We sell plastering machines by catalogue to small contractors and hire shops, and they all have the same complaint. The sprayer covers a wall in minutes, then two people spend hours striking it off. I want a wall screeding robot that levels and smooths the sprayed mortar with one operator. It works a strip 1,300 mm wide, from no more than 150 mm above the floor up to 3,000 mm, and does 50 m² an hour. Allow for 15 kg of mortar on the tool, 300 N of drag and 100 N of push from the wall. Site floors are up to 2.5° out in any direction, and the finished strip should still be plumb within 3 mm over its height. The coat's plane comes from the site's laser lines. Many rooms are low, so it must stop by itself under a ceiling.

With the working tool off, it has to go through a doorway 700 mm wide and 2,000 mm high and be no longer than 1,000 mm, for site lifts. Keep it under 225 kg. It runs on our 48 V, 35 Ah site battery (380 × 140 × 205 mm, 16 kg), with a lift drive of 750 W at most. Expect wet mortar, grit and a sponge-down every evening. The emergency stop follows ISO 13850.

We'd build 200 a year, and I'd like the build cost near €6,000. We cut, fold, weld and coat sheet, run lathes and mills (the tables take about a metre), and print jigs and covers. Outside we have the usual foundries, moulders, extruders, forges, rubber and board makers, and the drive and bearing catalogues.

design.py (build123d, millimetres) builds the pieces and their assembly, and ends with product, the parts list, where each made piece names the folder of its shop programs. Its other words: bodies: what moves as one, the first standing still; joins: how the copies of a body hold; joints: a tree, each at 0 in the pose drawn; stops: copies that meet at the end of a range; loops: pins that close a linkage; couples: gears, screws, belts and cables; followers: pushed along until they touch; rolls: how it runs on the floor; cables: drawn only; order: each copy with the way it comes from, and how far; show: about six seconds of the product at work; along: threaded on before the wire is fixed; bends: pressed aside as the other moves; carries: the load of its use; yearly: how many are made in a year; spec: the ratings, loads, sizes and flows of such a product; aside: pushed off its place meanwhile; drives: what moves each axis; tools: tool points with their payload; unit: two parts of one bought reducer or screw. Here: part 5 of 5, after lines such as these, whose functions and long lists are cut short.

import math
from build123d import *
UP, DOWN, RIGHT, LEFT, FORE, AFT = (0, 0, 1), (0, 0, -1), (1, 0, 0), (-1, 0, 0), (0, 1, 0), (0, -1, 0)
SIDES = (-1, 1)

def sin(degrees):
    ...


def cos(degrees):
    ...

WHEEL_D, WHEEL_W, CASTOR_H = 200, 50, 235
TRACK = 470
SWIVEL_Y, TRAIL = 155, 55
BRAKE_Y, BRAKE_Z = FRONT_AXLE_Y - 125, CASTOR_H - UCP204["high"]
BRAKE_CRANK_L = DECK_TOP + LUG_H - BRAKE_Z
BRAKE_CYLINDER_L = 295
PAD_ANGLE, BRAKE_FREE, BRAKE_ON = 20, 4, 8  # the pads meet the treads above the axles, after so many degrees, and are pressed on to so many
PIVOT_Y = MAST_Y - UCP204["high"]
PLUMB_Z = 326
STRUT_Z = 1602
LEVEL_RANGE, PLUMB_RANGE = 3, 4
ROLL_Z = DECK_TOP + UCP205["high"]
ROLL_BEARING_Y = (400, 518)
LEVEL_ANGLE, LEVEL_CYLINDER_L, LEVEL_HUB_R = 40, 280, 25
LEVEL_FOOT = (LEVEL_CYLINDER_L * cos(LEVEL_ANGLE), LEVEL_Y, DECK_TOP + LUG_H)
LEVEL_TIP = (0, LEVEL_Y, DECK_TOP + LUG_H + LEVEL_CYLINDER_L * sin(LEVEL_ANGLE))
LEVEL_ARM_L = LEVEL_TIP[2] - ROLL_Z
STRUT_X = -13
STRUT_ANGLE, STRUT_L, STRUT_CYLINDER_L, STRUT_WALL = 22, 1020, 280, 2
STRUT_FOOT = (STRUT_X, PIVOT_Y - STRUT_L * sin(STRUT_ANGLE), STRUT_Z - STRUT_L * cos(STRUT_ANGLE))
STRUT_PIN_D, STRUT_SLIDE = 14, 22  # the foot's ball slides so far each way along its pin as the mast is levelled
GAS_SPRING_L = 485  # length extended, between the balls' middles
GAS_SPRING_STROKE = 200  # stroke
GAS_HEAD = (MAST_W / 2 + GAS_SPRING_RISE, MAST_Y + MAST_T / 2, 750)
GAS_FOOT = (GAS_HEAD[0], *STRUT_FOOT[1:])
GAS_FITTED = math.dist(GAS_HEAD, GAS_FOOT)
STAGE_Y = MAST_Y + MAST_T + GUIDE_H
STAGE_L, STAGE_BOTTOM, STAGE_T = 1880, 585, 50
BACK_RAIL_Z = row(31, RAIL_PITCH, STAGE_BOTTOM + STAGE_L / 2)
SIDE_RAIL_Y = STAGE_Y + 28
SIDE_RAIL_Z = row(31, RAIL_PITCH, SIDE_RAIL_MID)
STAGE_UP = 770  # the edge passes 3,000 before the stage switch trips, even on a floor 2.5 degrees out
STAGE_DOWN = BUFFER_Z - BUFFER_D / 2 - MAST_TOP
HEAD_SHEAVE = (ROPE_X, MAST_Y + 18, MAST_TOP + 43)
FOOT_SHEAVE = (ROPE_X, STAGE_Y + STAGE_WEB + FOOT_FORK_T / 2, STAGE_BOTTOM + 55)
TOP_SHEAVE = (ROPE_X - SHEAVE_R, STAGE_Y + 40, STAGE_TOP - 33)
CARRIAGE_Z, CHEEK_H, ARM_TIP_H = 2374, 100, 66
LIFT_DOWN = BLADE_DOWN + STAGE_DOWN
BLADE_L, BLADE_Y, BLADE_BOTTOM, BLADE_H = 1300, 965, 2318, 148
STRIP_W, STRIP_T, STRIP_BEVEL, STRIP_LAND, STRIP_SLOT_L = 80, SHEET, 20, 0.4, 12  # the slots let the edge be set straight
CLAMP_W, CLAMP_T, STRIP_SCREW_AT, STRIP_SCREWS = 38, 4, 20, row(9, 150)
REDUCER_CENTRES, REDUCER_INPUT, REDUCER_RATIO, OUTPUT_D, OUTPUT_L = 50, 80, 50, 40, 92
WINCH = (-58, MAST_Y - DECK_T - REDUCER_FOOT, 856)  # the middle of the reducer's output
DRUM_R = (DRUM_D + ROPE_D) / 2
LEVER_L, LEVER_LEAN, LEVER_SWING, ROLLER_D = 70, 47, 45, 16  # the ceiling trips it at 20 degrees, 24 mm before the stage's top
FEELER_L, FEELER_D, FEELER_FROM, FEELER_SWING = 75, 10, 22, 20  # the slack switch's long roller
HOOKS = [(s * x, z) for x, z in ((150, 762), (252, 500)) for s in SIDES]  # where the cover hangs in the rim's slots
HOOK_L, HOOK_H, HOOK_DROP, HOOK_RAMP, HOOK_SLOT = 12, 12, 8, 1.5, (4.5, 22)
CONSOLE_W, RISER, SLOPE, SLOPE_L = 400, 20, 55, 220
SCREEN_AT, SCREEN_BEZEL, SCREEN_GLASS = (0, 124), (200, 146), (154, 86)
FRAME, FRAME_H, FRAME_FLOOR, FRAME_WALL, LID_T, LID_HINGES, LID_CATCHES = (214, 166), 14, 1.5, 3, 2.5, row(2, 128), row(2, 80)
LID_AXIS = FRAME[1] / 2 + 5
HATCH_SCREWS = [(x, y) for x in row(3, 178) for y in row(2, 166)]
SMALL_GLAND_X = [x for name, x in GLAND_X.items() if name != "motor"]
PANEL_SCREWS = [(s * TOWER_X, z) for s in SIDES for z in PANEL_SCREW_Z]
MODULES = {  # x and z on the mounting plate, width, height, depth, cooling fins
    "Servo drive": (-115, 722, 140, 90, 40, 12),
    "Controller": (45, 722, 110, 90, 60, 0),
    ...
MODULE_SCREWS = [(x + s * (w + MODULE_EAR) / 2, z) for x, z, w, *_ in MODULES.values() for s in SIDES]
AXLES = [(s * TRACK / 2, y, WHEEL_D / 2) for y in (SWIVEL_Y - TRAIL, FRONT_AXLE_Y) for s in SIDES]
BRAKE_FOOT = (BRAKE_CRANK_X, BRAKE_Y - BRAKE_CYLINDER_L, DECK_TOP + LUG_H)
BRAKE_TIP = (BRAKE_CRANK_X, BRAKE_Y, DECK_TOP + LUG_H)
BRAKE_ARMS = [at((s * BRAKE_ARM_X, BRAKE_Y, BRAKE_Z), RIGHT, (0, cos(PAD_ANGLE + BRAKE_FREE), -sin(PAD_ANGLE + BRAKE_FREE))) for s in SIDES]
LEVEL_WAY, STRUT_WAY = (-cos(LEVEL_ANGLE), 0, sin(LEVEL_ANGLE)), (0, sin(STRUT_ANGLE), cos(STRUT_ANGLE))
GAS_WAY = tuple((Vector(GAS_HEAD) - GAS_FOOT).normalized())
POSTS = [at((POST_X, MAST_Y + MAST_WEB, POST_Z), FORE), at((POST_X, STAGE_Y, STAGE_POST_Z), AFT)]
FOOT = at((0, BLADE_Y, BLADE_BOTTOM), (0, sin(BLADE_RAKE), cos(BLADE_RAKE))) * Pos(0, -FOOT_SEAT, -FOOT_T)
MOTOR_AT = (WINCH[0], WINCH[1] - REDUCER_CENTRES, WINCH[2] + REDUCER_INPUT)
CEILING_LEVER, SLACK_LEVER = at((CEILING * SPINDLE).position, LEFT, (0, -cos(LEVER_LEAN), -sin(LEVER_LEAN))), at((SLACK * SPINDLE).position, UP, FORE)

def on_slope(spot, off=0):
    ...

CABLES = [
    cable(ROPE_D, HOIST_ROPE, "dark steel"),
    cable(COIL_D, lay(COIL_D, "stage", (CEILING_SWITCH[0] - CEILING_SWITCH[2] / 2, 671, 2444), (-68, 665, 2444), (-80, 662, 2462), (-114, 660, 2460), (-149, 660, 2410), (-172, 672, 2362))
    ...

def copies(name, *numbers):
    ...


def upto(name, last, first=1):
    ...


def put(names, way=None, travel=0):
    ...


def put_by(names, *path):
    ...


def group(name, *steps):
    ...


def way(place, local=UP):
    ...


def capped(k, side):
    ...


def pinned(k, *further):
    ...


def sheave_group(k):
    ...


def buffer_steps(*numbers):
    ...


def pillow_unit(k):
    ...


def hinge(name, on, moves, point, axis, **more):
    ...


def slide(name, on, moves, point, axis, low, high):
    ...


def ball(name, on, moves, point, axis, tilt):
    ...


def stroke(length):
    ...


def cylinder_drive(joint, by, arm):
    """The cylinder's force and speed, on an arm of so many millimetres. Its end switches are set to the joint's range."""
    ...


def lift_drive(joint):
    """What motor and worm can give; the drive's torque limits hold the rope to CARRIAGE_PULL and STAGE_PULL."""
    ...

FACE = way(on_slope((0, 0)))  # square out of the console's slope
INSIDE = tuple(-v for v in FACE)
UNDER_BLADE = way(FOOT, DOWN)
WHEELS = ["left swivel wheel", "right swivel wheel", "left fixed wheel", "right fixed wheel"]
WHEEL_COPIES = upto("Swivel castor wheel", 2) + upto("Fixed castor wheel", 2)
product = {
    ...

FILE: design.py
    "joints": [
        *[hinge(f"{side} swivel", "base", f"{side} fork", (s * TRACK / 2, SWIVEL_Y, CASTOR_H), UP) for side, s in (("left", -1), ("right", 1))],
        *[hinge(body, on, body, axle, LEFT) for body, on, axle in zip(WHEELS, ("left fork", "right fork", "base", "base"), AXLES)],
        hinge("brake", "base", "brake shaft", (0, BRAKE_Y, BRAKE_Z), RIGHT, range=[0, BRAKE_ON]),
        hinge("brake cylinder foot", "base", "brake barrel", BRAKE_FOOT, RIGHT),
        slide("brake cylinder", "brake barrel", "brake rod", BRAKE_TIP, FORE, *stroke(BRAKE_CYLINDER_L)),
        hinge("level", "base", "cradle", (0, ROLL_BEARING_Y[1], ROLL_Z), FORE, range=[-LEVEL_RANGE, LEVEL_RANGE]),
        hinge("level cylinder foot", "base", "level barrel", LEVEL_FOOT, FORE),
        slide("level cylinder", "level barrel", "level rod", LEVEL_TIP, LEVEL_WAY, *stroke(LEVEL_CYLINDER_L)),
        hinge("plumb", "cradle", "mast", (0, PIVOT_Y, PLUMB_Z), RIGHT, range=[-PLUMB_RANGE, PLUMB_RANGE]),
        hinge("strut head", "mast", "strut", (STRUT_X, PIVOT_Y, STRUT_Z), RIGHT),
        slide("strut foot", "base", "foot ball", STRUT_FOOT, RIGHT, -STRUT_SLIDE, STRUT_SLIDE),
        slide("plumb cylinder", "strut", "plumb barrel", STRUT_FOOT, [-v for v in STRUT_WAY], *stroke(STRUT_CYLINDER_L)),
        ball("gas spring foot", "base", "gas rod", GAS_FOOT, RIGHT, 15),
        slide("gas spring", "gas rod", "gas tube", GAS_HEAD, GAS_WAY, GAS_SPRING_L - GAS_SPRING_STROKE - GAS_FITTED, GAS_SPRING_L - GAS_FITTED),
        slide("stage", "mast", "stage", (0, STAGE_Y, STAGE_BOTTOM), UP, -STAGE_DOWN, STAGE_UP),
        # The carriage runs on the stage's rails; its travel is counted from the mast, as the rope and the controller count it
        slide("blade", "mast", "carriage", (0, SIDE_RAIL_Y, CARRIAGE_Z), UP, -LIFT_DOWN, STAGE_UP),
        hinge("drum", "mast", "drum", WINCH, LEFT),
        hinge("rotor", "mast", "rotor", MOTOR_AT, UP),
        hinge("head sheave", "mast", "head sheave", HEAD_SHEAVE, RIGHT),
        hinge("foot sheave", "stage", "foot sheave", FOOT_SHEAVE, RIGHT),
        hinge("top sheave", "stage", "top sheave", TOP_SHEAVE, FORE),
        hinge("ceiling lever", "stage", "ceiling lever", CEILING_LEVER.position, RIGHT, range=[0, LEVER_SWING], holds_by=["Ceiling switch lever-1", "Ceiling switch-1"]),
        hinge("slack lever", "mast", "slack lever", SLACK_LEVER.position, UP, range=[0, FEELER_SWING], holds_by="load"),
        hinge("screen lid", "base", "lid", on_slope((0, SCREEN_AT[1] + LID_AXIS), FRAME_H).position, LEFT, range=[0, 180], holds_by="hand"),
    ],
    "stops": [
        {"joint": "blade", "at": -LIFT_DOWN, "between": ["Cross plate-1", "Carriage buffer-1"]},
        {"joint": "stage", "at": STAGE_UP, "between": ["Stop post buffer-2", "Stop post buffer-1"]},
        {"joint": "stage", "at": -STAGE_DOWN, "between": ["Stage buffer-1", "Fixed stage-1"]},
    ],
    # One rope: the light carriage climbs the stage first, meets its top buffers and then takes the stage along.
    "followers": [{"joint": "stage", "between": ["Carriage buffer-3", "Cross plate-1"], "toward": -1}],
    "loops": [
        {"between": ["brake rod", "brake shaft"], "at": list(BRAKE_TIP), "axis": list(RIGHT)},
        {"between": ["level rod", "cradle"], "at": list(LEVEL_TIP), "axis": list(FORE)},
        {"between": ["plumb barrel", "foot ball"], "type": "ball", "at": list(STRUT_FOOT), "axis": list(RIGHT)},
        {"between": ["gas tube", "mast"], "type": "ball", "at": list(GAS_HEAD), "axis": list(RIGHT)},
    ],
    "couples": [  # the rotor turns the drum and the drum draws the blade; they are listed from the blade back
        {"follows": "drum", "drive": "blade", "ratio": math.degrees(1 / DRUM_R), "cable": True},
        {"follows": "rotor", "drive": "drum", "ratio": REDUCER_RATIO, "between": ["Reducer worm-1", "Reducer output-1"], "unit": True},
    ],
    "bends": [[f"Brake pad-{k}", f"Fixed castor wheel-{k}"] for k in (1, 2)],
    "rolls": {"along": list(FORE), "wheels": [list(wheel) for wheel in zip(WHEELS, WHEEL_COPIES)]},
    "drives": [
        cylinder_drive("brake", ["Cylinder-1", "Cylinder rod-1"], BRAKE_CRANK_L),
        cylinder_drive("level", ["Cylinder-2", "Cylinder rod-2"], LEVEL_ARM_L * cos(LEVEL_ANGLE)),
        cylinder_drive("plumb", ["Plumb cylinder-1", "Plumb cylinder rod-1"], (STRUT_Z - PLUMB_Z) * sin(STRUT_ANGLE)),
        lift_drive("blade"),
    ],
    "tools": [{"on": "Blade strip-1", "at": list((FOOT * Pos(0, STRIP_W, -STRIP_T)).position), "payload_kg": 15}],
    "carries": [{"on": ["Blade foot-1"], "newtons": 150}],
    "cables": CABLES,
    # Screws in the castors, mast, winch, strut and carriage that have no lock nut are set with medium thread locker, but for the blade arms'
    # A swivel castor's bolts are driven straight, with its fork turned across; the gas spring is hung in while the mast leans toward the wall
    "order": [
        put("Deck-1"), put(upto("Lug", 2) + upto("Battery chock", 4), UP, 30), put(upto("Deck rib", 2), DOWN, 30),
        group("rear skirt", put("Rear skirt-1"), put(upto("Rear skirt nut", 5), FORE, 20)), put("@rear skirt", AFT, 30),
        group("left skirt", put("Side skirt-1"), put(upto("Side skirt nut", 4), RIGHT, 20)), put("@left skirt", LEFT, 30),
        group("right skirt", put("Side skirt-2"), put(upto("Side skirt nut", 8, 5), LEFT, 20)), put("@right skirt", RIGHT, 30),
        group("beam", put("Tower beam-1"), put(upto("Strut lug", 2), UP, 30)),
        group("tower", put("@beam"), put("Spring lug-1", UP, 30), put("Tower leg-1", LEFT, 30), put("Tower leg-2", RIGHT, 30)),
        put("@tower", UP, 80), put(upto("Gusset", 2) + upto("Hood tab", 2), UP, 80), put(upto("Rivet nut", 6), AFT, 30),

        group("cradle", put("Cradle plate-1"), put(upto("Cradle ear", 2), FORE, 30), put("Level arm-1", AFT, 30), put("Roll shaft-1", AFT, 40),
              put(["Cradle bearing-2", "Cradle bearing ring-2"], AFT, 180), put(["Cradle bearing-1", "Cradle bearing ring-1"], AFT, 60), put(copies("Grub screw", 7, 8), UP, 30)),
        put("@cradle", UP, 100), put(upto("Bearing washer", 16, 13), UP, 80), put(upto("Deck bearing screw", 8, 5), UP, 100), put(upto("Deck bearing nut", 8, 5), DOWN, 80),
        put(["Cylinder-2", "Cylinder rod-2"], UP, 100), *pinned(3, (0, 0, 600)), *pinned(4),

        group("brake", put("Brake shaft-1"), put("Brake crank-1", LEFT, 120), put("Brake arm-1", LEFT, 70), put("Brake arm-2", RIGHT, 70), put(upto("Brake pad", 2), way(BRAKE_ARMS[0], RIGHT), 30),
              put(pillow_unit(1), LEFT, 50), put(pillow_unit(2), RIGHT, 50), put(upto("Grub screw", 2), DOWN, 30)),
        put("@brake", DOWN, 120), put(upto("Bearing washer", 4), DOWN, 60), put(upto("Deck bearing screw", 4), DOWN, 80), put(upto("Deck bearing nut", 4), UP, 80),
        *[put([f"Swivel castor {part}-{k}" for part in ("plate", "fork", "wheel")], DOWN, 100) for k in (1, 2)],
        *[put([f"Fixed castor {part}-{k}" for part in ("bracket", "wheel")], DOWN, 120) for k in (1, 2)],
        *[put_by([f"Castor bolt-{k}" for k in range(1, 9) if (k - 1) // 2 % 2 == (s > 0)], (0, 0, -13), (60 * s, 0, 0)) for s in SIDES],
        put(upto("Castor nut plate", 2), LEFT, 90), put(upto("Castor nut plate", 4, 3), RIGHT, 90), put(upto("Castor screw", 8), UP, 90),
        put(["Cylinder-1", "Cylinder rod-1"], UP, 80), *pinned(1, (0, 100, 0), (0, 0, 600)), *pinned(2),

        group("winch", put(["Reducer-1", "Reducer output-1", "Reducer worm-1"]), put("Winch plate-1", FORE, 30), put(upto("Reducer screw", 4), FORE, 40),
              put_by(upto("Reducer nut", 2), (0, -13, 0), (-40, 0, 0)), put_by(upto("Reducer nut", 4, 3), (0, -13, 0), (140, 0, 0)),
              put("Guard wall-1", RIGHT, 150), put(upto("Guard wall screw", 2), AFT, 130),
              group("keyed shaft", put("Drum shaft-1"), put(upto("Drum key", 2), UP, 15)), put("@keyed shaft", RIGHT, 120),
              group("drum", put("Drum-1"), put("Rope set screw-1", DOWN, 15)), put("@drum", RIGHT, 80),
              put("End plate-1", LEFT, 20), put("End plate screw-1", LEFT, 30), put("End plate-2", RIGHT, 20), put("End plate screw-2", RIGHT, 30),
              put(["Slack switch-1", "Slack switch lever-1"], AFT, 150), put(upto("Slack switch screw", 2), AFT, 150)),
        sheave_group(1), group("head", put("Head bracket-1"), put("@sheave 1", FORE, 60), *pinned(5), *capped(1, LEFT)),
        sheave_group(2), group("foot", put("Foot fork-1"), put("@sheave 2", FORE, 60), *pinned(6)),
        sheave_group(3), group("bridge", put("Bridge-1"), put("@sheave 3", UP, 60), *pinned(7), *capped(2, FORE)),
        group("carriage", put("Cross plate-1"), put("Rope anchor-1", AFT, 30), put(upto("Anchor screw", 2), FORE, 40), put("Rope terminal-1", UP, 60), put("Terminal nut-1", DOWN, 30),
              put("Cheek shim-1", LEFT, 20), put("Cheek-1", LEFT, 30), put(upto("Cross plate screw", 3), LEFT, 40), put("Cheek shim-2", RIGHT, 20), put("Cheek-2", RIGHT, 30), put(upto("Cross plate screw", 6, 4), RIGHT, 40),
              put(upto("Carriage block", 2), AFT, 60), put(upto("Carriage block screw", 4), LEFT, 30), put(upto("Carriage block screw", 8, 5), RIGHT, 30)),
        *[group(f"post {k}", put(f"Stop post-{k}"), put(f"Stop post buffer-{k}", way(POSTS[k - 1]), 50)) for k in (1, 2)],

        group("stage", put("Moving stage-1"), put(upto("Back rail", 2), AFT, 30), put(upto("Back rail screw", 2 * len(BACK_RAIL_Z)), AFT, 30),
              put("Side rail-1", LEFT, 30), put(upto("Side rail screw", len(SIDE_RAIL_Z)), LEFT, 30),
              put("Side rail-2", RIGHT, 30), put(upto("Side rail screw", 2 * len(SIDE_RAIL_Z), len(SIDE_RAIL_Z) + 1), RIGHT, 30),
              put("@foot", FORE, 80), put(upto("Foot fork screw", 4), AFT, 40), put("@bridge", FORE, 60), put(upto("Bridge screw", 4), FORE, 30),
              put("@post 2", AFT, 30), put("Stop post screw-2", FORE, 70), put("Flag nut-1", AFT, 30), put("Flag screw-1", AFT, 30),
              *buffer_steps(3, 4), put("@carriage", DOWN, 1900), *buffer_steps(1, 2),
              put(upto("Stage buffer core", 2), AFT, 30), put(upto("Stage buffer screw", 2), AFT, 60), put(upto("Stage buffer", 2), AFT, 50),
              put(["Ceiling switch-1", "Ceiling switch lever-1"], AFT, 60), put(upto("Ceiling switch screw", 2), AFT, 60)),
        group("mast", put("Fixed stage-1"), put(upto("Lead clip", 2), FORE, 50), put(upto("Stage block", 4), FORE, 30), put(upto("Stage block screw", 16), FORE, 40),
              put("@head", AFT, 60), put(upto("Head bracket screw", 2), AFT, 30),
              put("@stage", UP, 1350), put_by("@post 1", (0, 0, 200), (0, -100, 0)), put("Stop post screw-1", AFT, 40),
              put_by("Proximity switch-1", (-10, 0, 0), (0, -100, 0)), put(upto("Proximity switch screw", 2), LEFT, 140),
              put(upto("Home switch spacer", 2), RIGHT, 60), put("Proximity switch-2", RIGHT, 60), put(upto("Home switch screw", 2), RIGHT, 60),
              *[put(pillow_unit(k), AFT, 30) for k in (3, 4, 5, 6)], put(upto("Bearing washer", 12, 5), AFT, 70), put(upto("Mast bearing screw", 8), AFT, 90),
              put("@winch", AFT, 80), put(upto("Winch plate screw", 4), AFT, 180),
              put_by(["Servo motor-1", "Servo encoder cap-1", "Servo rotor-1"], (0, 0, 50), (0, -100, 0)), put(upto("Motor screw", 4), UP, 200),
              put("Drum guard-1", RIGHT, 140), put(upto("Guard screw", 2), RIGHT, 20),
              put(upto("Keeper spacer", 2), AFT, 160), put("Rope keeper-1", AFT, 160), put(upto("Keeper screw", 2), AFT, 160),
              put(["Junction box-1", "Inclinometer-1"], AFT, 160), put(upto("Sensor screw", 4), AFT, 160), put("Sensor plug-1", LEFT, 100), put("Cable saddle-1", AFT, 160), put(upto("Saddle screw", 2), AFT, 160)),
        put("@mast", FORE, 260), put("Cross shaft-1", RIGHT, 400), put(upto("Ear set screw", 2), UP, 30), put(copies("Grub screw", 3, 4), AFT, 12),
        put_by(["Gas spring tube-1", "Gas spring rod-1", *upto("Gas spring stud", 2)], (30, 0, 0), (0, -60, 0), (0, 0, 1900)),

        group("strut", put("Strut tube-1"), put("Strut foot-1", [-v for v in STRUT_WAY], 30), put("Strut sleeve-1", STRUT_WAY, 40),
              put(["Plumb cylinder-1", "Plumb cylinder ball-1", "Plumb cylinder rod-1"], [-v for v in STRUT_WAY], 30)),
        put_by("@strut", (0, 0, 45), (0, -640, 0)), put("Cross shaft-2", LEFT, 260), put(copies("Grub screw", 5, 6), AFT, 40), put(upto("Pinch screw", 2), STRUT_WAY, 20),
        put_by("Strut pin-1", (-100, 0, 0), (0, 0, 300)), put(upto("Strut pin clip", 2), UP, 18),

        group("electrics", put("Mounting plate-1"), put(upto("Standoff", 4), FORE, 20), put([f"{name}-1" for name in MODULES], AFT, 30), put(upto("Module screw", len(MODULE_SCREWS)), AFT, 130),
              put("Relay board-1", AFT, 70), put(upto("Board screw", 4), AFT, 70),
              put([*upto("Cable gland", len(SMALL_GLAND_X)), "Motor cable gland-1"], FORE, 20), put([*upto("Cable gland nut", len(SMALL_GLAND_X)), "Motor cable gland nut-1"], AFT, 70),
              put("Mounting plate seal-1", AFT, 130)),
        put_by("@electrics", (0, 0, 25), (0, -40, 0), (0, 0, 600)), put(upto("Mounting plate screw", len(PANEL_SCREWS)), AFT, 200),
        put_by("Battery-1", (0, 0, 52), (0, -180, 0)), put_by("Battery strap-1", (0, 0, 52), (0, -180, 0)), put(upto("Strap screw", 2), UP, 600),

        *[group(f"handle {k}", put([f"Handle grip-{k}", *copies("Handle shank", 2 * k - 1, 2 * k)])) for k in (1, 2)],
        group("console back", put("Console back-1"), put(upto("Hatch nut", len(HATCH_SCREWS)), AFT, 20)),
        group("hatch", put("Console hatch-1"), put("Hatch gasket-1", AFT, 10)),
        group("console", put("Console face-1"), put(upto("Handle plate", 2), INSIDE, 20), put("@console back", FORE, 220)),
        group("hood", put("Hood-1"), put("Hood rim-1", AFT, 20), put(upto("Front panel", 2), FORE, 20), put("@console", UP, 30),
              put(["Screen window frame-1", "Screen window lid-1"], FACE, 40),
              put(upto("Push button", 5), FACE, 50), put(upto("Push button nut", 5), INSIDE, 40),
              put(["Emergency stop-1", "Emergency stop head-1"], FACE, 50), put(upto("Data port", 2), FACE, 30), put(upto("Panel nut", 3), INSIDE, 32),
              put(["Battery gauge-1", "Battery gauge glass-1"], FACE, 30), put("Key switch-1", AFT, 40), put_by("Key switch nut-1", (0, 60, 0), (80, 0, 0), (0, 0, -600)),
              put(["Touch screen-1", "Touch screen glass-1", "Touch screen gasket-1"], FACE, 60) | {"aside": {"Screen window lid-1": [0, 2 * LID_AXIS * cos(SLOPE), 2 * LID_AXIS * sin(SLOPE)]}},
              put_by("Screen bracket-1", (0, 60, -42), (0, 0, -600)), put_by("Screen bracket-2", (0, 30, -21), (0, 0, -20), (0, 200, 0)), put(upto("Screen screw", 4), INSIDE, 140),
              put("@handle 1", FACE, 40), put("@handle 2", FACE, 40), put(upto("Handle screw", 4), FACE, 70),
              put("Charging socket-1", LEFT, 30), put("Charging socket nut-1", RIGHT, 30), put("@hatch", FORE, 20), put(upto("Hatch screw", len(HATCH_SCREWS)), FORE, 20), put("Rear cover seal-1", AFT, 80)),
        put_by("@hood", (0, 0, 580), (0, -750, 0)), put(upto("Hood screw", 4), LEFT, 20), put(upto("Hood screw", 8, 5), RIGHT, 20), put(upto("Hood top screw", 2), UP, 20),
        put("Harness plug-1", AFT, 170), group("rear cover", put("Rear cover-1"), put(upto("Cover hook", len(HOOKS)), FORE, 20)),
        put_by("@rear cover", (0, 0, HOOK_DROP + 1), (0, -60, 0)), put(upto("Rear cover screw", 5), AFT, 20), put("Hole plug-1", AFT, 20), put("Keys-1", AFT, 30),

        group("blade", put("Blade web-1"), put("Blade flange-1", AFT, 30), put("Blade foot-1", DOWN, 30), put("Blade strip-1", UNDER_BLADE, 20), put("Clamp bar-1", UNDER_BLADE, 20),
              put(upto("Strip screw", len(STRIP_SCREWS)), UNDER_BLADE, 20), put(upto("Blade arm", 2), AFT, 60), put(upto("Blade screw", 4), FORE, 60),
              put("Blade arm dowel-1", LEFT, 30), put("Blade arm dowel-2", RIGHT, 30)),
        put_by("@blade", (0, 0, 20), (0, 100, 0)), put(upto("Blade arm screw", 4), LEFT, 40), put(upto("Blade arm screw", 8, 5), RIGHT, 40),
    ],
    "show": [
        {"move": {"level": LEVEL_RANGE, "plumb": -PLUMB_RANGE}, "seconds": 0.6},
        {"move": {"blade": -LIFT_DOWN}, "seconds": 1.6},
        {"move": {"roll": 250}, "seconds": 0.8},
        {"move": {"brake": BRAKE_ON}, "seconds": 0.3},
        {"move": {"level": 0, "plumb": 0}, "seconds": 0.6},
        {"move": {"blade": STAGE_UP}, "seconds": 3},
    ],
    "spec": {"grams": 203000, "volts": 48, "watts": 750, "size": [BLADE_L, None, None],
             "loads": [{"on": "Blade strip-1", "newtons": 300, "way": list(DOWN)}, {"on": "Blade strip-1", "newtons": 100, "way": list(AFT)}]},
}
